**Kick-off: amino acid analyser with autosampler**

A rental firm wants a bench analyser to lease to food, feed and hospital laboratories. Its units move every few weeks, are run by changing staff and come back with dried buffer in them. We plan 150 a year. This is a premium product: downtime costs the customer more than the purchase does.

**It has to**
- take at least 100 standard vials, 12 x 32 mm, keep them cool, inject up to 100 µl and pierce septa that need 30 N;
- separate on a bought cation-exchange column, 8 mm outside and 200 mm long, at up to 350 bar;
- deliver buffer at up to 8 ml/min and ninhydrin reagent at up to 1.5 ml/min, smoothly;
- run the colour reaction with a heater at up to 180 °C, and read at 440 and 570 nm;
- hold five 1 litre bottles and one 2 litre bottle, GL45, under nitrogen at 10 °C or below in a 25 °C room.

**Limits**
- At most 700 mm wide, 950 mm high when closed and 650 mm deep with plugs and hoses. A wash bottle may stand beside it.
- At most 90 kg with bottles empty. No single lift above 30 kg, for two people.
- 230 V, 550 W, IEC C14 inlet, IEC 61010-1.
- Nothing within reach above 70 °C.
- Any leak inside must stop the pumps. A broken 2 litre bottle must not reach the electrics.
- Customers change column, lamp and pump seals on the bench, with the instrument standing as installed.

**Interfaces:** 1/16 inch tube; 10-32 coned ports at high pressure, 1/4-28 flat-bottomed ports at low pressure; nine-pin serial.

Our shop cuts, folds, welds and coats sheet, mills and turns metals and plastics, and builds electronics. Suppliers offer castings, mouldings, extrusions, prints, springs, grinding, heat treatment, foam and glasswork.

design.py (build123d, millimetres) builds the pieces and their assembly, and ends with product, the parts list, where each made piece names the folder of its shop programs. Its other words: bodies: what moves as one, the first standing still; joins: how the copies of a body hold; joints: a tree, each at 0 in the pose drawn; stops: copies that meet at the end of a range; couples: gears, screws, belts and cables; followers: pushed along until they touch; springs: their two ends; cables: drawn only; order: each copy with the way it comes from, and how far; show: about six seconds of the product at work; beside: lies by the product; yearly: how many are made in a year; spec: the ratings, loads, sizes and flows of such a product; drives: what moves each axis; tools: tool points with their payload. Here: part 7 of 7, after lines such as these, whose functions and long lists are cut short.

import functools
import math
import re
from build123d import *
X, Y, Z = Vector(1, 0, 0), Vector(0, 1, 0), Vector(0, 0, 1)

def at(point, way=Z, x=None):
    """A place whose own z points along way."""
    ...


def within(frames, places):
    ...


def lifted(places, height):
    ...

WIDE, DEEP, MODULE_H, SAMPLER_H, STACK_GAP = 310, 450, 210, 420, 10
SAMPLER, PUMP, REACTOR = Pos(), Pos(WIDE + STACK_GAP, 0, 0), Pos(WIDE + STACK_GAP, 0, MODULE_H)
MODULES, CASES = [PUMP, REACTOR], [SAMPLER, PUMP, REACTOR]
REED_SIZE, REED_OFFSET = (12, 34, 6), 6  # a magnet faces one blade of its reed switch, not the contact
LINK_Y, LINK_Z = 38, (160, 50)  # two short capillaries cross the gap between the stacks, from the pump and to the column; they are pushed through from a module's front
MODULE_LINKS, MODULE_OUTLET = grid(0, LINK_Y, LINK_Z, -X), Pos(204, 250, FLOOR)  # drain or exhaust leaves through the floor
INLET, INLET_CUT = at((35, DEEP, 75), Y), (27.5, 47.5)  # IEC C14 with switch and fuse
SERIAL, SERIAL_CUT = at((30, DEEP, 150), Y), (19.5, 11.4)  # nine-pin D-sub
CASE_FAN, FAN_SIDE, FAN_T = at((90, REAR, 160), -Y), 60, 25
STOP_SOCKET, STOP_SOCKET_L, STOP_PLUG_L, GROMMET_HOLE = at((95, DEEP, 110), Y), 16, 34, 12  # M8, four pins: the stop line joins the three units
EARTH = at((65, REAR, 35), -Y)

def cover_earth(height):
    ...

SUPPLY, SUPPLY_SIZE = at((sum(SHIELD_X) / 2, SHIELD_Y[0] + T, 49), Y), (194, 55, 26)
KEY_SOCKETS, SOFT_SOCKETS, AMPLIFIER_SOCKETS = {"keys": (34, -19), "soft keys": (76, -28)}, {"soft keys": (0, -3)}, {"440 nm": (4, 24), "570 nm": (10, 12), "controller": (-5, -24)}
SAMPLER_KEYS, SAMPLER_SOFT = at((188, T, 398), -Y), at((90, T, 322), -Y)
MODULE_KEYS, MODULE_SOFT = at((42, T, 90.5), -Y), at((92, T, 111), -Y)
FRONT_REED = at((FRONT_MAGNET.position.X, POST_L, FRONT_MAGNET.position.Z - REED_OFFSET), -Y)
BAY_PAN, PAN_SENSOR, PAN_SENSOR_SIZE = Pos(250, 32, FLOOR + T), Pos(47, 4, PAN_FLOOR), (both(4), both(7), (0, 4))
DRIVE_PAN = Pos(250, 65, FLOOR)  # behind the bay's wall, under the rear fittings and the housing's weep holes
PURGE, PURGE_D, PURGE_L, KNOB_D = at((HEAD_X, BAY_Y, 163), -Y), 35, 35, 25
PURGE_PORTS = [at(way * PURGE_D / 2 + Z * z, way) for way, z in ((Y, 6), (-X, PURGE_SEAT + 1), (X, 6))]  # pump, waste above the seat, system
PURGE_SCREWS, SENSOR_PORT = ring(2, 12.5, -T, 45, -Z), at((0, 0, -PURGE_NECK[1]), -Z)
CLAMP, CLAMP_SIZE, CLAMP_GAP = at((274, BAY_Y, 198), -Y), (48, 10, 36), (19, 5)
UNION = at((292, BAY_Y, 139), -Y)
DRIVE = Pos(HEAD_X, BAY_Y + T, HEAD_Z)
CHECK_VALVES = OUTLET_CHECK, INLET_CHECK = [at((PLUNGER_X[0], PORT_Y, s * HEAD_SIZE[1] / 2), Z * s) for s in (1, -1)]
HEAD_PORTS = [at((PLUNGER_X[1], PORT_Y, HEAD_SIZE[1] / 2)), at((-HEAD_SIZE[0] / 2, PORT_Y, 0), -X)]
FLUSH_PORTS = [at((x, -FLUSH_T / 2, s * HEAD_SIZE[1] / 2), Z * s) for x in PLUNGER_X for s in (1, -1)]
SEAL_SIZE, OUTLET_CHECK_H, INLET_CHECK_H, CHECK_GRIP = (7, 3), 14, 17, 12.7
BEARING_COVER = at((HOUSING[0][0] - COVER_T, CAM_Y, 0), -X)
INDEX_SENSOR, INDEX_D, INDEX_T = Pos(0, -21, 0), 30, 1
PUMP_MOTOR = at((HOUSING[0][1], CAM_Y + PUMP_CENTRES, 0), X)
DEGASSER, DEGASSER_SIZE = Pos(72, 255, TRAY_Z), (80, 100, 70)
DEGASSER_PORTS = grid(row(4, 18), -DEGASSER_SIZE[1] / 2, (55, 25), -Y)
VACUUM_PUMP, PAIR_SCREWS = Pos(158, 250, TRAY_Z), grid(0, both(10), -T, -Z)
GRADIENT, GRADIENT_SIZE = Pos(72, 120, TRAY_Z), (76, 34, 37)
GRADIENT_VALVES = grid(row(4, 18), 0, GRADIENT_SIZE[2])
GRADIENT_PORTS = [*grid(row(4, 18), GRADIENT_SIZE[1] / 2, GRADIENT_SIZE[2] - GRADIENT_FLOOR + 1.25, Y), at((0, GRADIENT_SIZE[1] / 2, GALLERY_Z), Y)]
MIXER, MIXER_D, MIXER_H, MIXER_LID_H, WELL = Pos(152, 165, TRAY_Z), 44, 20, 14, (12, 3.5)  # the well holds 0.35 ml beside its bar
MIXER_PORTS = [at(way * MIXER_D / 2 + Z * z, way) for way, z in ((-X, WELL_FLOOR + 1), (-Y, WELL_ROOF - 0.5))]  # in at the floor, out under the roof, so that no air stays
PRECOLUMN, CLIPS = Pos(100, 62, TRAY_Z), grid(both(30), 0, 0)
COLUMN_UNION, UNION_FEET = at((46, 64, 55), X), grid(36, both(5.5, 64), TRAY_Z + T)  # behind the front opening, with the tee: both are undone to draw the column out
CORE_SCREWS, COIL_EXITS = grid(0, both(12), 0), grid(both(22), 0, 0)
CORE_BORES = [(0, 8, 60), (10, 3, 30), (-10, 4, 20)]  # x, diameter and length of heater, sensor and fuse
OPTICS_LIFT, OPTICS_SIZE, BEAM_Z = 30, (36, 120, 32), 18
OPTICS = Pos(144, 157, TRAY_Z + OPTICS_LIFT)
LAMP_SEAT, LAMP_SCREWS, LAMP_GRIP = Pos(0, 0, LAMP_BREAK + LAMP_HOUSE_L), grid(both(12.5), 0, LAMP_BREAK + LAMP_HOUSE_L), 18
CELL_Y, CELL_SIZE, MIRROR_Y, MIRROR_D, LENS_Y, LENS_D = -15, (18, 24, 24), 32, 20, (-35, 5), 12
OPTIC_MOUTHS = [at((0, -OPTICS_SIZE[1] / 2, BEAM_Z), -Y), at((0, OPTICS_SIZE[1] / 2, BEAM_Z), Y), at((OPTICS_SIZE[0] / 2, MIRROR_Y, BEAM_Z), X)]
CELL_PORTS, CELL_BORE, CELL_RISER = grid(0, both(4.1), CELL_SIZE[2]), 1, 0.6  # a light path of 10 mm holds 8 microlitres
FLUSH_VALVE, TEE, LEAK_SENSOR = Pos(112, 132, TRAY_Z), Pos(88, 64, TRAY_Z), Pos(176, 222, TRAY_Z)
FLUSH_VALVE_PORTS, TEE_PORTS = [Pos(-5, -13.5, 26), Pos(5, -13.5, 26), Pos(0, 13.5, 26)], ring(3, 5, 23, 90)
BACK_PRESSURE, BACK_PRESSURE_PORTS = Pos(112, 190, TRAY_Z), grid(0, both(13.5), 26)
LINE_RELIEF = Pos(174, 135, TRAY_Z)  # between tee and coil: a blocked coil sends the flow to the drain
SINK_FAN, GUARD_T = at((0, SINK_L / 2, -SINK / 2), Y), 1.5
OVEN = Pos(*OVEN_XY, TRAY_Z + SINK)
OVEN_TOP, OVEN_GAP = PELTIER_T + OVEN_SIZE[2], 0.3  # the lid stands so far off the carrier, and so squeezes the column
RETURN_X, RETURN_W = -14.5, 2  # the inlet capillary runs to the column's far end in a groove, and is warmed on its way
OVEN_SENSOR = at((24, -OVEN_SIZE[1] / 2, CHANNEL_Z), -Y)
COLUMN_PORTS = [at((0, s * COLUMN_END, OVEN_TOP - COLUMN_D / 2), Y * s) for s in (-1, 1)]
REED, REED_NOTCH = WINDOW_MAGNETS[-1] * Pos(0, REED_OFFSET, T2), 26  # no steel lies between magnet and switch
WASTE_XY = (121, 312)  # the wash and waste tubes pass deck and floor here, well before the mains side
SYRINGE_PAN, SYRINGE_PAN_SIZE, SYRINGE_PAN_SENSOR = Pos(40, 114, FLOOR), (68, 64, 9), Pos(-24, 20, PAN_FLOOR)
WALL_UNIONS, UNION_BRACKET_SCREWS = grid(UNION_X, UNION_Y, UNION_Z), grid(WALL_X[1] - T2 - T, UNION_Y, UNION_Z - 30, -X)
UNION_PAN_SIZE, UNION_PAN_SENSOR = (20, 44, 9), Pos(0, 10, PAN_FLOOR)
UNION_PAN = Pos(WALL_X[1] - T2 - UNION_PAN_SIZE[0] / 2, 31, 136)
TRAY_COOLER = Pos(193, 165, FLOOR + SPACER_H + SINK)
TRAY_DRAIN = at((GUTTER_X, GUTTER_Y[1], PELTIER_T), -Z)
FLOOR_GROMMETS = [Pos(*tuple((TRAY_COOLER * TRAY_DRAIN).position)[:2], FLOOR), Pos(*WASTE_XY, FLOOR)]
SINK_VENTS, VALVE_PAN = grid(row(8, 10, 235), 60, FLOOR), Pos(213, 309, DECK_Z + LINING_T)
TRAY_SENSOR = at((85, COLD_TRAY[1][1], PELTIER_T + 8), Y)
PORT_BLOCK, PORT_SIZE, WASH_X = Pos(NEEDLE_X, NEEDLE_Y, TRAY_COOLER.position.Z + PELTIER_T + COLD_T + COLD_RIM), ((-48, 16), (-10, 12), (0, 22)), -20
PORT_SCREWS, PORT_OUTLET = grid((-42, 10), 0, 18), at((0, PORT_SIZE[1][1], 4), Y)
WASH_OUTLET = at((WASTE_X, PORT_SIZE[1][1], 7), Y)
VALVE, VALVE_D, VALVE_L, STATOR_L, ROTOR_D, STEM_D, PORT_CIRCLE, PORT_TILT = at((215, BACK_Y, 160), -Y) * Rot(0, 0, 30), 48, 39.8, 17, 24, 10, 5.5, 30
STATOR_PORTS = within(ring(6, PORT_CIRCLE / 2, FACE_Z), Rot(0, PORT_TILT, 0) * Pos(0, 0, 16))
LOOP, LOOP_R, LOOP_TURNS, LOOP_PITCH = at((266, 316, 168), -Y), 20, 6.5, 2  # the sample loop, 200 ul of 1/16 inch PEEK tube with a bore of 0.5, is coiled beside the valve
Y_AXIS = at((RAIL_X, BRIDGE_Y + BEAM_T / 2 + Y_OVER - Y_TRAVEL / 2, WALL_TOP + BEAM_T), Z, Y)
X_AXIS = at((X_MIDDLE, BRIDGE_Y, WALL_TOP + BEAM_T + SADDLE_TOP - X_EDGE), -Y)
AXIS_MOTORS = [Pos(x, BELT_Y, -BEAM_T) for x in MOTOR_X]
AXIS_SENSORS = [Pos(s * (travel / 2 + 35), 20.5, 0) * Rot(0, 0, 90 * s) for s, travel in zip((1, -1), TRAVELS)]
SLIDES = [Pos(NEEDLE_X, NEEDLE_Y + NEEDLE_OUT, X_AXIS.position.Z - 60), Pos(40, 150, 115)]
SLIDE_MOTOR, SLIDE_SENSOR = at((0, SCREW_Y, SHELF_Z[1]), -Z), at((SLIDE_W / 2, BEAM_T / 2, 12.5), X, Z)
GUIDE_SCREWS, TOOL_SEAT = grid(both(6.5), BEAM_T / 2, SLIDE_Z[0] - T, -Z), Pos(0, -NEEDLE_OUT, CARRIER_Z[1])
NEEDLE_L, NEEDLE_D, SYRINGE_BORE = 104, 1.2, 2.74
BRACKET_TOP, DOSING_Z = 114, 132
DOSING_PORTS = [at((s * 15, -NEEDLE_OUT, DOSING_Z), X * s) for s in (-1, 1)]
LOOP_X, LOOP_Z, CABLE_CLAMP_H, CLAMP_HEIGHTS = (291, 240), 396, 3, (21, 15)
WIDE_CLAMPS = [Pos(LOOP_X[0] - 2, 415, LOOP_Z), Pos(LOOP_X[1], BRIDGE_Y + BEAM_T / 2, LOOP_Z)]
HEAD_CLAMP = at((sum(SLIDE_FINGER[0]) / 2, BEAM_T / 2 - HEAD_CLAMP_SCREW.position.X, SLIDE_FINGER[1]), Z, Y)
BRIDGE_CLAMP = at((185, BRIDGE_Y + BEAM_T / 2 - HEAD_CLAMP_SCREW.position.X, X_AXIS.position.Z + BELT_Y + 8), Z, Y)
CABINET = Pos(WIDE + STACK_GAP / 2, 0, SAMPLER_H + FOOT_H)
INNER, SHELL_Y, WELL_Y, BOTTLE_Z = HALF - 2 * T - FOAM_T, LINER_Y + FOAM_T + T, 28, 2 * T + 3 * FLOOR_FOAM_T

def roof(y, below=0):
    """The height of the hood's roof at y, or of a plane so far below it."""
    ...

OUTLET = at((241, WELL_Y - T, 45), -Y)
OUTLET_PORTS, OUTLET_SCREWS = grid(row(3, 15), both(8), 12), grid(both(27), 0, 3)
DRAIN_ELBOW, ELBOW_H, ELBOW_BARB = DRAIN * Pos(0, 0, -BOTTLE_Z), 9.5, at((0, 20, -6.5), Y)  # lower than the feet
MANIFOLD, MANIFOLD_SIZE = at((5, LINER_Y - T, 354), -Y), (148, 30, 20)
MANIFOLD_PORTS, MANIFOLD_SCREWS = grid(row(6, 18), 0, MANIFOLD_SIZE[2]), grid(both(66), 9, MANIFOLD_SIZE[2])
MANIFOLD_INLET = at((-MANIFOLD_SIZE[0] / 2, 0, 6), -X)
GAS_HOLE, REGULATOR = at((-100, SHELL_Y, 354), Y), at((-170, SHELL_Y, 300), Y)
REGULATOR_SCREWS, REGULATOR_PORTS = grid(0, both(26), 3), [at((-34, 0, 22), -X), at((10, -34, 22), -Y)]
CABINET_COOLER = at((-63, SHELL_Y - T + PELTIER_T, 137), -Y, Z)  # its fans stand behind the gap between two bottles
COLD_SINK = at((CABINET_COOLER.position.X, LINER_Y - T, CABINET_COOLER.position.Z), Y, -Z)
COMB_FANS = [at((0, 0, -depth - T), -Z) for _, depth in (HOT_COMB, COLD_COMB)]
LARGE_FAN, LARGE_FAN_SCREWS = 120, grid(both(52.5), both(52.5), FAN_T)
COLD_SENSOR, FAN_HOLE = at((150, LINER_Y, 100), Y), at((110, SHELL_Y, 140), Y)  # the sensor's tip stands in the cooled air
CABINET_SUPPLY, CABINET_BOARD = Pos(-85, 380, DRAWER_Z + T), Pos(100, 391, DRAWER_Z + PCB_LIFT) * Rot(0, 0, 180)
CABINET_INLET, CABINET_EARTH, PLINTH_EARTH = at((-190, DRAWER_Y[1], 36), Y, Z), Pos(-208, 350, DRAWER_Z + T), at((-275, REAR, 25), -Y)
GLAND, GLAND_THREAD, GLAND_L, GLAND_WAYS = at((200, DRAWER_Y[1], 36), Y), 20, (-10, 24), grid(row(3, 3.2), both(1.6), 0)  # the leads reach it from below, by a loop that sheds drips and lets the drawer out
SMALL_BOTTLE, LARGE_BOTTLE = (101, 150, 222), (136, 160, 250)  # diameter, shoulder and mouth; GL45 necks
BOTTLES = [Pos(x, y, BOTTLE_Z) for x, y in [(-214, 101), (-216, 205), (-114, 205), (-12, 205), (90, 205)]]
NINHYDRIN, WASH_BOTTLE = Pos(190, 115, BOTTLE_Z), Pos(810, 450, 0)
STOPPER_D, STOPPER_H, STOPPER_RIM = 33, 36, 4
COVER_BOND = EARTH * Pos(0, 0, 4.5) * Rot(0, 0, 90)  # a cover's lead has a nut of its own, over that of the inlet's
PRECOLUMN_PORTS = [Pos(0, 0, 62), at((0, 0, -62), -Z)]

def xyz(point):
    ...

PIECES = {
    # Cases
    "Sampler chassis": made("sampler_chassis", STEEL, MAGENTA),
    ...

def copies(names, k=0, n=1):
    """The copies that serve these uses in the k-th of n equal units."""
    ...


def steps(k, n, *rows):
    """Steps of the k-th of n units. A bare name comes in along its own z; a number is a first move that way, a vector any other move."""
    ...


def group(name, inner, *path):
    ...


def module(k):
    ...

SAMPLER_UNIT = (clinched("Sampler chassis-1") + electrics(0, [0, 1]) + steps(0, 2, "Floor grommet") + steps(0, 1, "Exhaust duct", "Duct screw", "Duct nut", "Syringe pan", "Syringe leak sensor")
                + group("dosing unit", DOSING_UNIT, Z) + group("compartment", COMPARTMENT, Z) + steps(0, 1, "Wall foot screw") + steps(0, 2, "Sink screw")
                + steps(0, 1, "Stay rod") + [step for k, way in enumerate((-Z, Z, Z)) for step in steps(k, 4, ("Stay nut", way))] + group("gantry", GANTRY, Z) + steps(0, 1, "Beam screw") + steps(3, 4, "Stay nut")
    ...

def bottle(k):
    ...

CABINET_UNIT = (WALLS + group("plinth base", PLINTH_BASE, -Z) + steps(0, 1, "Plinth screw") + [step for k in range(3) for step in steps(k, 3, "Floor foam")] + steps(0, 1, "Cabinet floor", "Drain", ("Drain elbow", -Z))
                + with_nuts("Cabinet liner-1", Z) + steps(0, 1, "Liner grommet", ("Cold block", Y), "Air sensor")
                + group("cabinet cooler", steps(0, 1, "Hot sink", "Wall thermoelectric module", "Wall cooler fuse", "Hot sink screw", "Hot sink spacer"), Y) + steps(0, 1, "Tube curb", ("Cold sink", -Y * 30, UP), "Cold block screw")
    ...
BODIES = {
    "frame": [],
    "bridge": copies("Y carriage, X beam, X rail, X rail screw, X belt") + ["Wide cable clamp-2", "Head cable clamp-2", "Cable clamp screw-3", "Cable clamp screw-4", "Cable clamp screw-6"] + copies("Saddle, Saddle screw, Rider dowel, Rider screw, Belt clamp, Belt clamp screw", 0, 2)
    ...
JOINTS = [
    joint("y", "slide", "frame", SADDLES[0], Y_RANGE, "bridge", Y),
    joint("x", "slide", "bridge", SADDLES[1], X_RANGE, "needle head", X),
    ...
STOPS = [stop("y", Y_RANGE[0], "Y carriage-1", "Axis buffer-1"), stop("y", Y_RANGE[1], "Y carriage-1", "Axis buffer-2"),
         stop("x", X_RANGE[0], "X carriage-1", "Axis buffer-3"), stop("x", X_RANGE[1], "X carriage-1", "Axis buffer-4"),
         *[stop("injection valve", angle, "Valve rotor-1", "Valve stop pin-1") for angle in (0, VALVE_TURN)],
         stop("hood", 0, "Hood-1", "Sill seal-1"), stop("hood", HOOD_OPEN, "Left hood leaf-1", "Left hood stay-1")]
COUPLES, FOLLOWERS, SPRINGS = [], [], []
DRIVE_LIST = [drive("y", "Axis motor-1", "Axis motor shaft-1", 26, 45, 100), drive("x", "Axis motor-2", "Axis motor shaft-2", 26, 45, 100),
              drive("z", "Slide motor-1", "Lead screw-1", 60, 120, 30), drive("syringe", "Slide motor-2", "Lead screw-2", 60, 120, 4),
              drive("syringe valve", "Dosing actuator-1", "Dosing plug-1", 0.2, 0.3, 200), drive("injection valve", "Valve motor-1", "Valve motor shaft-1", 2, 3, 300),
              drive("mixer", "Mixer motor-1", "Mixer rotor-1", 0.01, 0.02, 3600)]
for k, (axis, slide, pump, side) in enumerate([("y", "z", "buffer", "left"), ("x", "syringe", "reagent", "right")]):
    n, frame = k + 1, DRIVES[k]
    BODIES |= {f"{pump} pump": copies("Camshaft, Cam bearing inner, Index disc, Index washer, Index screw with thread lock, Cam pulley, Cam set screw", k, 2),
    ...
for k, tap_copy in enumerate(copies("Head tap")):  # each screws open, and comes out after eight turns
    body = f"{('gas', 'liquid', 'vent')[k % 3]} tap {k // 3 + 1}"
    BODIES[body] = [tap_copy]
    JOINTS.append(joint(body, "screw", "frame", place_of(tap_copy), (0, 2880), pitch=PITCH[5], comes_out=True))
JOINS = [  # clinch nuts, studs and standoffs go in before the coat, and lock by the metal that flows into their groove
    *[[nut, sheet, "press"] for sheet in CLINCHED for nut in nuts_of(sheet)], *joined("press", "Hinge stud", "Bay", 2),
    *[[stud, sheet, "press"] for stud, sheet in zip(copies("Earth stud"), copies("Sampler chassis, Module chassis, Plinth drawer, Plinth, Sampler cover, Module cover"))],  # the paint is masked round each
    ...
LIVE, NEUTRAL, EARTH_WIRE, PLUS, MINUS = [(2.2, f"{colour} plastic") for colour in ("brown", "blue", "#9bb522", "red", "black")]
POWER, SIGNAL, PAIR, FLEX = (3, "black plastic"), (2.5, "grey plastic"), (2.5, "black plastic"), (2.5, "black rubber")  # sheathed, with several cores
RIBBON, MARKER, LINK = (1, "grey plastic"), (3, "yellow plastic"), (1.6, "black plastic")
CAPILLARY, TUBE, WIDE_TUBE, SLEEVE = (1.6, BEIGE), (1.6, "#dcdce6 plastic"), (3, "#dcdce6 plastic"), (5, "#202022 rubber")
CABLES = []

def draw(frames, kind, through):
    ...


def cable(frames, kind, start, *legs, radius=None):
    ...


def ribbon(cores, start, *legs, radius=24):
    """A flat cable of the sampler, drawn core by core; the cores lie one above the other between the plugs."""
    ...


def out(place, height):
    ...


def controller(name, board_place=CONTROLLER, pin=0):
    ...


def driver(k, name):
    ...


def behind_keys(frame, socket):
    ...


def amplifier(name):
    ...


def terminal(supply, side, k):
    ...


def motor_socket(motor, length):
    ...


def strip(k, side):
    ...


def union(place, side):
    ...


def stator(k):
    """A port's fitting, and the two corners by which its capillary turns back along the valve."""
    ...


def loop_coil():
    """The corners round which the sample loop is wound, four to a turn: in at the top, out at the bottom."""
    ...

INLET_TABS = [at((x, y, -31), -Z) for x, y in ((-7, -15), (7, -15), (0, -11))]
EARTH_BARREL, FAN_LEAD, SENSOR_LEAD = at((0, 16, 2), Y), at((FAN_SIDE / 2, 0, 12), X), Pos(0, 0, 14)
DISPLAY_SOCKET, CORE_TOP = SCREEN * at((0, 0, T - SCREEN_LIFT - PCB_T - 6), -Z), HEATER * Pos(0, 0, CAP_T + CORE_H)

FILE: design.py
CELL_TOP = lifted(within(OPTICS * Pos(0, CELL_Y, OPTICS_SIZE[2] - CELL_SIZE[2]), CELL_PORTS), 8)
PRECOLUMN_ENDS = lifted(within(PRECOLUMN * at((0, 0, 14), X), PRECOLUMN_PORTS), 8)
HOT_FAN_LEAD, COLD_FAN_LEAD = CABINET_COOLER * COMB_FANS[0] * at((0, LARGE_FAN / 2, 12), Y), COLD_SINK * COMB_FANS[1] * at((0, LARGE_FAN / 2, 12), Y)

# Rails, the same in each of the four units:
#   mains, 100-240 V 2.5 A: inlet with switch and fuse in the live core, by insulated receptacles to the supply; earth to a stud of its own in the chassis or drawer, and on to the supply and the cover or plinth
#   24 V 8.4 A: supply to the controller's "power" socket; the supply's current limit guards the 10 A plugs of heater and cooler; a 2.5 A fuse guards each "driver" socket, and 0.75 A fuses outs 1 to 4 and 5 to 7
#   12 V 1 A: converter on the controller, for the lamp alone, so that heater and cooler don't move its light
#   5 V 1 A: converter on the controller, for logic, display, amplifier and sensors; each driver board has its own
# Controller outputs, switched low by MOSFETs: "out 1" to "out 7" 0.25 A, "lamp" 0.83 A with a soft start, "heater" 3.3 A through the thermal fuse on "cut-out", "cooler" 3 A through a reversing relay and thermal fuses
#   all cases: out 1 case fan; keys, display, serial socket and stop socket
#   sampler: out 2 sink fan, cooler tray modules, temperature 1 tray, leak the valve's pan, leak 2 the syringe's, leak 3 the unions', guard the window's reed switch
#   pump: out 2 to 5 gradient valves, out 6 vacuum pump, out 7 mixer, pressure, leak the tray, leak 2 the bay's pan, leak 3 the drive's, guard the front's reed switch
#   reaction module: out 2 sink fan, out 3 flush valve, lamp, heater, cooler oven modules, temperature 1 oven, 2 reactor, pressure, amplifier; leaks and guard as in the pump
#   cabinet: out 1 hot fan, out 2 cold fan, cooler one pair of wall modules, heater the other with its fuse on cut-out, temperature 1 air; 150 W in all
# Driver boards, three stepper modules of 1.5 A a phase, each with a sensor input:
#   sampler 1: Y, X and Z motors (1 A) and their home switches; X and Z by ribbon cables in rolling loops
#   sampler 2: syringe motor (1 A) and home switch, syringe valve (0.5 A) and injection valve (1 A, homed on its stop pin) with their encoders
#   pump and reaction module: pump motor (1.4 A) and index sensor
# Stop line, 5 V, pulled up in each of the three cases: a leak or an overpressure in any of them, or a module's front taken off, pulls it low, and both pumps, the heaters and the lamp stop.
# There is no stop button and no brake: the mains switch cuts a unit's drives, and the gantry halts while the window is out.

# Pump bays
cable(MODULES, CAPILLARY, DRIVE * out(OUTLET_CHECK, OUTLET_CHECK_H + 8), "z136 x", DRIVE * out(HEAD_PORTS[0], 8))
cable(MODULES, CAPILLARY, DRIVE * out(HEAD_PORTS[1], 8), "x199 yz198 x", PURGE * out(PURGE_PORTS[0], 8))
cable(MODULES, CAPILLARY, PURGE * out(PURGE_PORTS[1], 8), "x", Pos(209, 36, 135))  # priming outlet
cable(PUMP, CAPILLARY, PURGE * out(PURGE_PORTS[2], 8), "x278 xy24z156 z", union(UNION, 0))
cable(REACTOR, CAPILLARY, PURGE * out(PURGE_PORTS[2], 8), "x278 x288y28z145 xy14z122 z", strip(0, 0))
cable(MODULES, TUBE, strip(4, 0), "y13 z26 xy", DRIVE * out(FLUSH_PORTS[1], 8), radius=12)
cable(MODULES, TUBE, DRIVE * out(FLUSH_PORTS[0], 8), "z142 x", DRIVE * out(FLUSH_PORTS[2], 8), radius=11)
cable(MODULES, TUBE, DRIVE * out(FLUSH_PORTS[3], 8), "z26 xy", DRIVE * out(INLET_CHECK, INLET_CHECK_H + 8), radius=12)

# Gas and liquid lines of the six bottles: a black sleeve holds each pair under the roof
cable(CABINET, WIDE_TUBE, REGULATOR * REGULATOR_PORTS[1], "z x-100 y", MANIFOLD * out(MANIFOLD_INLET, 10))
for k, (bottle_place, size) in enumerate([(place, SMALL_BOTTLE) for place in BOTTLES] + [(NINHYDRIN, LARGE_BOTTLE)]):
    (x, y, _), nut, gas_port = bottle_place.position, BOTTLE_Z + size[2] + STOPPER_H + 8, MANIFOLD * out(MANIFOLD_PORTS[k], 10)
    reach, a, b = gas_port.position.X - x, 3 * (k % 3 - 1), 3.5 * (k // 3)
    top = min(nut + 56, roof(y, 11))
    arch = [Vector(x, y, top), Vector(x + 0.25 * reach, 235, 380 - 2 * k), Vector(x + 0.9 * reach, 262 + 3 * k, 384 - 2 * k)]
    through = cable(CABINET, TUBE, Pos(x - 6, y, nut), arch[0] - X * 6, *arch[1:], f"xy{284 + k}z", gas_port, radius=60)
    draw(CABINET, SLEEVE, through[3:10])
    outlet = OUTLET * OUTLET_PORTS[(4, 1, 3, 5, 0, 2)[k]]
    ox, _, oz = outlet.position
    cable(CABINET, WIDE_TUBE, Pos(x + 6, y, BOTTLE_Z + size[2]), Pos(x + 6, y, BOTTLE_Z + 8))  # dip tube
    cable(CABINET, TUBE, Pos(x + 6, y, nut), arch[0] + X * 6, *[p + Z * 1.7 for p in arch[1:]], f"x{62 + k}y{294 + k}z{376 + k} x88y{306 - b}z{354 + a} x112y{322 - b} x{268 + a} z{262 + a}",
          f"x{279 - b}y{300 - 2 * k} y{92 - a} x{279 - b}z90 z{8 + 2 * k} xy{62 - a} y40 z", outlet * at((0, 0, -1), -Z), radius=12)
    x, lane = CLAMP.position.X - 7.5 + 3 * (4, 0, 1, 2, 3, 5)[k] + PUMP.position.X, 13 - 3 * (0, 3, 2, 1, 0, 1)[k]
    bay, port_number = [(REACTOR, 2), (PUMP, 3), (PUMP, 2), (PUMP, 1), (PUMP, 0), (REACTOR, 1)][k]
    down = "y6z350 z275 y14.5z235 z186" if bay is PUMP else ""
    through = cable(SAMPLER, TUBE, CABINET * out(outlet, 6), f"y{-6 if oz > 45 else -1} x{x}y14.5z436 z396", down, f"xy{lane - 4 * (bay is REACTOR)}z{bay.position.Z + 125} z", bay * strip(port_number, 0), radius=14)
    draw(SAMPLER, MARKER, through[1:3])

# Sampler: high-flex ribbon cables, 1 thick and on edge, roll at a radius of 24 with the bridge and of 15 with the head; the needle's tube is clipped along their upper edge
TO_BRIDGE = (f"x{WIDE_CLAMPS[0].position.X} y215", "bridge", f"x{LOOP_X[1]} y384")
TO_HEAD = (f"x210 y{BRIDGE_CLAMP.position.Y} x86", "needle head", f"y{(SLIDES[0] * HEAD_CLAMP).position.Y}")
ribbon(3, driver(0, "sensor 2"), "y408 x302 z340 y444 x268 z401", *TO_BRIDGE, "x y332 z", X_AXIS * AXIS_SENSORS[1] * SENSOR_LEAD)
ribbon(4, driver(0, "motor 2"), "y412 x296 z340 y444 x266 z404.5", *TO_BRIDGE, "x y423 z", motor_socket(X_AXIS * AXIS_MOTORS[1], 40))
ribbon(3, driver(0, "sensor 3"), "y416 x296 z340 y444 x264 z408", *TO_BRIDGE, "z385", *TO_HEAD, "x186 z340 zy", SLIDES[0] * SLIDE_SENSOR * SENSOR_LEAD)
ribbon(4, driver(0, "motor 3"), "y420 x292 z340 y444 x262 z411.5", *TO_BRIDGE, "z388.5", *TO_HEAD, "x y", motor_socket(SLIDES[0] * SLIDE_MOTOR, 34) * Pos(4, 0, 0))
cable(SAMPLER, TUBE, SLIDES[1] * out(DOSING_PORTS[1], 12), "x73.5 z236 y445.5 x300 z330 x258 z416", *TO_BRIDGE, "z393", *TO_HEAD, "x168 y x110z372 z340", "needle", "x", SLIDES[0] * TOOL_SEAT * Pos(0, 0, 12), radius=24)

# Each case
cable(CASES, LIVE, INLET * INLET_TABS[0], "y395 z x", terminal(SUPPLY, -1, -1))
cable(CASES, NEUTRAL, INLET * INLET_TABS[1], "y383 z x", terminal(SUPPLY, -1, 1))
cable(CASES, EARTH_WIRE, INLET * INLET_TABS[2], "y408 x y", EARTH * EARTH_BARREL)
cable(CASES, EARTH_WIRE, INLET * INLET_TABS[2], "y389 z x", terminal(SUPPLY, -1, 0))
cable(SAMPLER, EARTH_WIRE, COVER_BOND * EARTH_BARREL, "x18 z248 x78 z y420 x40 y", cover_earth(SAMPLER_H) * EARTH_BARREL)
cable(MODULES, EARTH_WIRE, COVER_BOND * EARTH_BARREL, "x10 z110 yz128 z178 x48 z", cover_earth(MODULE_H) * EARTH_BARREL)
cable(CASES, PLUS, controller("power", pin=-1), "y404 z y386x", terminal(SUPPLY, 1, -1))
cable(CASES, MINUS, controller("power", pin=1), "y404 z y386x", terminal(SUPPLY, 1, 1))
cable(CASES, POWER, controller("driver 1"), "y408 z x", driver(0, "bus"))
cable(CASES, PAIR, controller("out 1"), "y416 x132 y z", CASE_FAN * FAN_LEAD)
cable(CASES, SIGNAL, controller("serial"), "y420 z130 x z", SERIAL * at((0, 0, -9), -Z))
cable(CASES, PAIR, controller("stop"), "y430 x166 z102 x140 x120y412 x98y396z", STOP_SOCKET * at((0, 0, -STOP_SOCKET_L), -Z))
for frames, keys, soft in ((SAMPLER, SAMPLER_KEYS, SAMPLER_SOFT), (MODULES, MODULE_KEYS, MODULE_SOFT)):
    cable(frames, FLEX, behind_keys(keys, KEY_SOCKETS["soft keys"]), "y19 xz", behind_keys(soft, SOFT_SOCKETS["soft keys"]))
for frames, cooler_place in ((SAMPLER, TRAY_COOLER), (REACTOR, OVEN)):
    for ends in [((-5, -5), (-5, -1.5)), ((7, 0), (10, 0)), ((17, 1.5), (17, 5))]:  # the two modules lie in series, with the thermal fuses between them
        cable(frames, LINK, *[cooler_place * Pos(*end, 2) for end in ends])
for case in (SAMPLER, REACTOR):  # the stop line's Y lead
    cable(SAMPLER, (4, PAIR[1]), PUMP * out(STOP_SOCKET, STOP_PLUG_L), "y502 xz", case * out(STOP_SOCKET, STOP_PLUG_L))

# Pump and reaction module: the two cables of each front have slack enough to pull it off and unplug them
cable(MODULES, FLEX, controller("keys"), "y422 z18 x y40 x100 z136 x120 z100 y23 z x", behind_keys(MODULE_KEYS, KEY_SOCKETS["keys"]))
cable(MODULES, SIGNAL, controller("display"), "y414 z202 y34 x40 z180 x z", MODULE_SOFT * DISPLAY_SOCKET)
cable(MODULES, POWER, driver(0, "motor 1"), "y330 z38 y290 x192 y z", motor_socket(DRIVE * PUMP_MOTOR, 56))
cable(MODULES, PAIR, driver(0, "sensor 1"), "y416 x304 z118 y x", DRIVE * BEARING_COVER * INDEX_SENSOR * at((0, -3.5, 8), -Y))
cable(MODULES, SIGNAL, controller("pressure"), "y418 x190 z202 y98 x z", PURGE * out(SENSOR_PORT, 26))
cable(MODULES, PAIR, controller("leak"), "y x", out(LEAK_SENSOR, 14))
cable(MODULES, PAIR, BAY_PAN * out(PAN_SENSOR, 4), "z29 y56 x304y64 y300 x299y330 z x", controller("leak 2"))
cable(MODULES, PAIR, DRIVE_PAN * out(PAN_SENSOR, 4), "z34 y322 z x", controller("leak 3"))
cable(MODULES, PAIR, FRONT_REED * at((0, -REED_SIZE[1] / 2, 3), -Y), "z84 x30 y44 x6 z112 y336 x z", controller("guard"))

# Pump
cable(PUMP, TUBE, DEGASSER * out(DEGASSER_PORTS[1], 8), "y190 z62 y176 z", GRADIENT * out(GRADIENT_PORTS[0], 10))
cable(PUMP, TUBE, DEGASSER * out(DEGASSER_PORTS[3], 8), "y190 z62 y176 z", GRADIENT * out(GRADIENT_PORTS[1], 10))
cable(PUMP, TUBE, DEGASSER * out(DEGASSER_PORTS[5], 8), "y190 z62 y176 z", GRADIENT * out(GRADIENT_PORTS[2], 10))
cable(PUMP, TUBE, DEGASSER * out(DEGASSER_PORTS[7], 8), "y190 z62 y176 z", GRADIENT * out(GRADIENT_PORTS[3], 10))
cable(PUMP, TUBE, GRADIENT * out(GRADIENT_PORTS[4], 10), "y x104 x114z", MIXER * out(MIXER_PORTS[0], 10))
cable(PUMP, TUBE, MIXER * out(MIXER_PORTS[1], 10), "y126 x190 y52 x z24 y66 z", strip(4, 1))
cable(PUMP, TUBE, strip(3, 1), "y66 z50 y52 x216 y182 z x", DEGASSER * out(DEGASSER_PORTS[0], 8))
cable(PUMP, TUBE, strip(2, 1), "y66 x306 z96 y212 x y190 z", DEGASSER * out(DEGASSER_PORTS[2], 8))
cable(PUMP, TUBE, strip(1, 1), "y70 x306 y212 x114 y190 x z", DEGASSER * out(DEGASSER_PORTS[4], 8))
cable(PUMP, TUBE, strip(0, 1), "y66 x306 y212 z x216 y188 x", DEGASSER * out(DEGASSER_PORTS[6], 8))
cable(PUMP, WIDE_TUBE, DEGASSER * at((DEGASSER_SIZE[0] / 2 + 8, 0, 55), X), "x y280 z102 y", VACUUM_PUMP * Pos(8, 0, 57))
cable(PUMP, CAPILLARY, union(UNION, 1), "y78 z118 x186 z y", PRECOLUMN_ENDS[0])
cable(PUMP, PAIR, controller("out 2"), "y414 z130 x8 y x", GRADIENT * out(GRADIENT_VALVES[0], 34))
cable(PUMP, PAIR, controller("out 3"), "y414 x150 z152 y x", GRADIENT * out(GRADIENT_VALVES[1], 34))
cable(PUMP, PAIR, controller("out 4"), "y420 z166 x146 y204 z146 y x", GRADIENT * out(GRADIENT_VALVES[2], 34))
cable(PUMP, PAIR, controller("out 5"), "y422 z162 x142 y200 z142 y x", GRADIENT * out(GRADIENT_VALVES[3], 34))
cable(PUMP, PAIR, controller("out 6"), "y326 x z", VACUUM_PUMP * at((0, 50, 18), Y))
cable(PUMP, PAIR, controller("out 7"), "y346 z146 x y", out(MIXER, MIXER_H + MIXER_LID_H + 26))
cable(PUMP, WIDE_TUBE, VACUUM_PUMP * Pos(-8, 0, 57), f"z94 y226 x y{MODULE_OUTLET.position.Y - 1.5} z4", Pos(MODULE_OUTLET.position.X, 458, 4))  # exhaust

# Reaction module
cable(REACTOR, TUBE, strip(1, 1), "y72 z122 x280 y x", FLUSH_VALVE * FLUSH_VALVE_PORTS[0])
cable(REACTOR, TUBE, strip(2, 1), "y78 z118 x274 y108 x130 xy", FLUSH_VALVE * FLUSH_VALVE_PORTS[1])
cable(REACTOR, TUBE, FLUSH_VALVE * FLUSH_VALVE_PORTS[2], "z126 x y82 z", strip(4, 1))
cable(REACTOR, CAPILLARY, union(COLUMN_UNION, 0), "x72 y28 z76 x z", (OVEN * Pos(RETURN_X, 0, OVEN_TOP - OVEN_GAP - RETURN_W / 2)).position, "y297 xz", OVEN * out(COLUMN_PORTS[1], 8))
cable(REACTOR, CAPILLARY, OVEN * out(COLUMN_PORTS[0], 8), "y33 x z68 y", TEE * TEE_PORTS[1])
cable(REACTOR, CAPILLARY, strip(0, 1), "y66 x306 y80 z130 y x106 z64 x", TEE * TEE_PORTS[2])
cable(REACTOR, CAPILLARY, TEE * TEE_PORTS[0], "z58 y96 z38 x y107 z62 y", LINE_RELIEF * FLUSH_VALVE_PORTS[0])
cable(REACTOR, CAPILLARY, LINE_RELIEF * FLUSH_VALVE_PORTS[1], "z104 y164 z134 x y", out(CORE_TOP * COIL_EXITS[1], -6))
cable(REACTOR, CAPILLARY, out(CORE_TOP * COIL_EXITS[0], -6), "z134 y160 z110 y x", CELL_TOP[0])
cable(REACTOR, CAPILLARY, CELL_TOP[1], "z104 x y", BACK_PRESSURE * BACK_PRESSURE_PORTS[0])  # the back pressure keeps the reactor from boiling
for start, legs, s in ((BACK_PRESSURE * BACK_PRESSURE_PORTS[1], "z60 y238 z40", 1), (LINE_RELIEF * FLUSH_VALVE_PORTS[2], "z58 y170 z44", -1)):  # to the drain
    x = MODULE_OUTLET.position.X + 1.5 * s
    cable(REACTOR, TUBE, start, legs, f"x{x} y{MODULE_OUTLET.position.Y} z4 y466", Pos(x, 466, 5 - MODULE_H))
cable(REACTOR, SIGNAL, controller("cooler"), "y346 z100 x y326 z66 y292 z", OVEN * at((15, 45, 2), Y))
cable(REACTOR, PAIR, controller("temperature 1"), "y420 z202 y88 x104 z74 x z", OVEN * out(OVEN_SENSOR, 2))
cable(REACTOR, PAIR, controller("out 2"), "y396 x116 y232 z x99 y", OVEN * SINK_FAN * at((FAN_SIDE / 2, 0, 12), X))
cable(REACTOR, PAIR, controller("out 3"), "y422 z152 x y", out(FLUSH_VALVE, 50))
cable(REACTOR, PAIR, controller("lamp"), "y400 z178 x166 z146 y38 z100 x y17 z", OPTICS * out(OPTIC_MOUTHS[0] * LAMP_SEAT, LAMP_GRIP))  # drawn in one with the lamp's short lead, whose plug lies behind the front opening
cable(REACTOR, POWER, controller("heater"), "y410 x178 z142 x y", CORE_TOP)
cable(REACTOR, POWER, controller("cut-out"), "y406 x184 y x", CORE_TOP * Pos(CORE_BORES[2][0], 0, 0))
cable(REACTOR, PAIR, controller("temperature 2"), "y406 x180 z188 y x", CORE_TOP * Pos(CORE_BORES[1][0], 0, 0))
cable(REACTOR, PAIR, amplifier("440 nm"), "z104 y241 xz", OPTICS * out(OPTIC_MOUTHS[1], 12))
cable(REACTOR, PAIR, amplifier("570 nm"), "z104 x184 yz", OPTICS * out(OPTIC_MOUTHS[2], 12))
cable(REACTOR, SIGNAL, controller("amplifier"), "y200 xy", amplifier("controller"))

# Sampler
cable(SAMPLER, POWER, controller("driver 2"), "y408 x212 z x", driver(1, "bus"))
cable(SAMPLER, FLEX, controller("keys"), "y378 x278 z278 x302 y44 z x", behind_keys(SAMPLER_KEYS, KEY_SOCKETS["keys"]))
cable(SAMPLER, SIGNAL, controller("display"), "y416 z130 x6 y170 z92 y30 z x", SAMPLER_SOFT * DISPLAY_SOCKET)
cable(SAMPLER, POWER, driver(0, "motor 1"), "y400 z122 y x", motor_socket(Y_AXIS * AXIS_MOTORS[0], 40))
cable(SAMPLER, PAIR, driver(0, "sensor 1"), "y420 z52 x82 y z324 x", Y_AXIS * AXIS_SENSORS[0] * SENSOR_LEAD)
cable(SAMPLER, POWER, driver(1, "motor 1"), "y418 z126 x6 z207 y186 x50 y150 xy", motor_socket(SLIDES[1] * SLIDE_MOTOR, 34))
cable(SAMPLER, PAIR, driver(1, "sensor 1"), "y416 z54 x73.5 y284 z112 y z", SLIDES[1] * SLIDE_SENSOR * SENSOR_LEAD)
cable(SAMPLER, POWER, driver(1, "motor 2"), "y416 x72 z122 y168 x z", SLIDES[1] * at((-6, 6, DOSING_Z), Y))
cable(SAMPLER, PAIR, driver(1, "sensor 2"), "y416 z82 x70 y168 z x", SLIDES[1] * at((6, 6, DOSING_Z), Y))
cable(SAMPLER, POWER, driver(1, "motor 3"), "y x", at(VALVE.position + Vector(0, 42, -17.5), -Z))
cable(SAMPLER, PAIR, driver(1, "sensor 3"), "y412 z96 y390 z116 x198 y x", at(VALVE.position + Vector(0, 64, -17.5), -Z))
cable(SAMPLER, SIGNAL, controller("cooler"), "y360 x292 z88 y190 x234 z", TRAY_COOLER * at((20, 25, 2), X))
cable(SAMPLER, PAIR, controller("out 2"), "y364 x242 z88 y330 yz", TRAY_COOLER * SINK_FAN * FAN_LEAD)
cable(SAMPLER, PAIR, controller("temperature 1"), "y422 x122 z134 y338 z154 x186 z x", TRAY_COOLER * out(TRAY_SENSOR, 2))
cable(SAMPLER, PAIR, REED * at((0, REED_SIZE[1] / 2, 3), Y), "z160 y30 x56 y50 x6 z96 y166 z160 y414 x170 y430 x z", controller("guard"))
cable(SAMPLER, PAIR, VALVE_PAN * out(PAN_SENSOR, 4), "z137 x262.5y342 y370 z120 x z", controller("leak"))
cable(SAMPLER, PAIR, SYRINGE_PAN * out(SYRINGE_PAN_SENSOR, 4), "z30 x6y150 y386 z110 x z", controller("leak 2"))
cable(SAMPLER, PAIR, UNION_PAN * out(UNION_PAN_SENSOR, 4), "z154 y80 z135 y330 x267 y421 xz", controller("leak 3"))

# Wash line, from its bottle under the case to the syringe
cable(SAMPLER, TUBE, SLIDES[1] * out(DOSING_PORTS[0], 12), "x7 z140 x14z120 z40 y130 x7z44y142 y240 z56 x118.1 y312 z4 y476 x680 x740yz300 x", WASH_BOTTLE * Pos(6, 0, SMALL_BOTTLE[2] + STOPPER_H + 8))
cable(WASH_BOTTLE, WIDE_TUBE, Pos(6, 0, SMALL_BOTTLE[2]), Pos(6, 0, 8))

# Injection valve: waste, loop, needle port, pump and column; then the wash well's waste
cable(SAMPLER, TUBE, *stator(4)[:2], "x200y288z134 x186y312 x z4", Pos(123.9, 464, 4))
cable(SAMPLER, CAPILLARY, *stator(2), "x188y300z x206y", *loop_coil(), "x246", *stator(5)[::-1], radius=LOOP_R)
cable(SAMPLER, CAPILLARY, *stator(3), "x176y304z140 xz", PORT_BLOCK * out(PORT_OUTLET, 8))
cable(SAMPLER, CAPILLARY, *stator(0), "y292x256z180 x299 y80 z232 y40 xy", union(WALL_UNIONS[0], 0))
cable(SAMPLER, CAPILLARY, *stator(1)[:2], "y290z190 x250y296z186 x280z172 x299 y60 xy", union(WALL_UNIONS[1], 1))
cable(SAMPLER, (4, TUBE[1]), PORT_BLOCK * out(WASH_OUTLET, 11), "y311.5 z3", Pos(WASTE_XY[0], 468, 3), radius=12)
cable(SAMPLER, (4, TUBE[1]), TRAY_COOLER * out(TRAY_DRAIN, 11), "z", Pos(FLOOR_GROMMETS[0].position.X, 470, 2.5), radius=12)  # condensate

# The two links across the gap: each is undone at a union behind the sampler's window, or behind a module's front
cable(SAMPLER, CAPILLARY, PUMP * PRECOLUMN_ENDS[1], f"x343 y{LINK_Y}z52 z{LINK_Z[0]} x y", union(WALL_UNIONS[0], 1))
cable(SAMPLER, CAPILLARY, REACTOR * union(COLUMN_UNION, 1), f"x334 y{LINK_Y}z{MODULE_H + LINK_Z[1]} x", union(WALL_UNIONS[1], 0))

# Cabinet
cable(SAMPLER, (6, TUBE[1]), CABINET * DRAIN_ELBOW * ELBOW_BARB, "y362", Pos(CABINET.position.X, 480, 6), radius=24)  # condensate; a hose 4 x 6 on the barb
cable(CABINET, LIVE, CABINET_INLET * INLET_TABS[0], "y z44 x", terminal(CABINET_SUPPLY, -1, -1))
cable(CABINET, NEUTRAL, CABINET_INLET * INLET_TABS[1], "y x", terminal(CABINET_SUPPLY, -1, 1))
cable(CABINET, EARTH_WIRE, CABINET_INLET * INLET_TABS[2], "y408 x-216 z y394 xy378", CABINET_EARTH * EARTH_BARREL)
cable(CABINET, EARTH_WIRE, CABINET_INLET * INLET_TABS[2], "y409 z54 x-236 y350 x y", PLINTH_EARTH * EARTH_BARREL)
cable(CABINET, EARTH_WIRE, CABINET_INLET * INLET_TABS[2], "y x", terminal(CABINET_SUPPLY, -1, 0))
cable(CABINET, PLUS, controller("power", CABINET_BOARD, -1), "z46 y x", terminal(CABINET_SUPPLY, 1, -1))
cable(CABINET, MINUS, controller("power", CABINET_BOARD, 1), "z42 y x", terminal(CABINET_SUPPLY, 1, 1))
for ends in [((-5, -64), (-5, -57.5)), ((5, -54.5), (5, -48)), ((-15, 48), (-15, 64))]:  # each pair of modules lies in series, the first with its thermal fuse between them
    cable(CABINET, LINK, *[CABINET_COOLER * Pos(*end, 2) for end in ends])
for way, name, start, legs in zip(GLAND_WAYS, ("cooler", "out 2", "cut-out", "out 1", "heater", "temperature 1"), *zip(
        (CABINET_COOLER * at((20, -95, 1.25), X), "z192"), (COLD_FAN_LEAD, "x80 y310 x110z140 y384"), (CABINET_COOLER * at((7, 56, 1.25), X), "x-106z196"),
        (HOT_FAN_LEAD, "x20 z120"), (CABINET_COOLER * at((20, 70, 1.25), X), "z200"), (out(COLD_SENSOR, 30), "y392"))):
    (x, _, z), b = (GLAND * way).position, way.position.Y
    cable(CABINET, PAIR, start, legs, f"x{x} z{78 + b} y{508 + b} z{8 - b} y{486 - b} z{z} y{384 - 1.5 * way.position.X} x y", controller(name, CABINET_BOARD))

product = {
    "name": "Amino acid analyser with XYZ autosampler",
    "yearly": 150,
    "pieces": PIECES,
    "bodies": BODIES,
    "joins": JOINS,
    "joints": JOINTS,
    "stops": STOPS,
    "couples": COUPLES,
    "followers": FOLLOWERS,
    "springs": SPRINGS,
    "drives": DRIVE_LIST,
    "tools": [{"on": "Needle-1", "at": xyz(SLIDES[0] * TOOL_SEAT * Pos(0, 0, -NEEDLE_L)), "payload_kg": 0.01}],
    "cables": CABLES,
    "beside": ["Bottle-6", "Valve head-7", "Wash bottle cap-1", *copies("Head tap, Gas nut, Liquid nut", 6, 7)],
    "order": (group("pump", module(0), Z) + group("reaction module", module(1), Z) + group("sampler", SAMPLER_UNIT, -X) + group("cabinet", CABINET_UNIT, Z) + steps(0, 1, "Stop plug") + bottle(6)),
    "show": [{"move": {"y": -213, "x": 119.5, "buffer pump": 360, "reagent pump": 180, "mixer": 720, "buffer door": 100, "reagent door": 100, "left latch": 90, "right latch": 90}, "seconds": 1.4},
             {"move": {"z": -58}, "seconds": 0.6}, {"move": {"syringe": -40, "hood": 50}, "seconds": 1}, {"move": {"z": 0}, "seconds": 0.5},
             {"move": {"y": 0, "x": 0, "buffer pump": 720, "reagent pump": 360, "mixer": 1440, "hood": 0}, "seconds": 1.2}, {"move": {"z": -58, "left latch": 0, "right latch": 0}, "seconds": 0.5},
             {"move": {"syringe": 0}, "seconds": 0.5}, {"move": {"z": 0, "injection valve": 60, "syringe valve": -90, "buffer door": 0, "reagent door": 0}, "seconds": 0.8}],
    "spec": {"grams": 67500,
             "volts": 230, "watts": 550, "hot": {"Reactor heater-1": 180},
             "flows": [{"of": "water", "bar": 350, "bore": 0.5, "open": {"injection valve": 0}, "shut": {"injection valve": 30},
                        **{end: xyz(VALVE * out(STATOR_PORTS[k], -9)) for k, end in enumerate(("in", "out"))}}]},
}
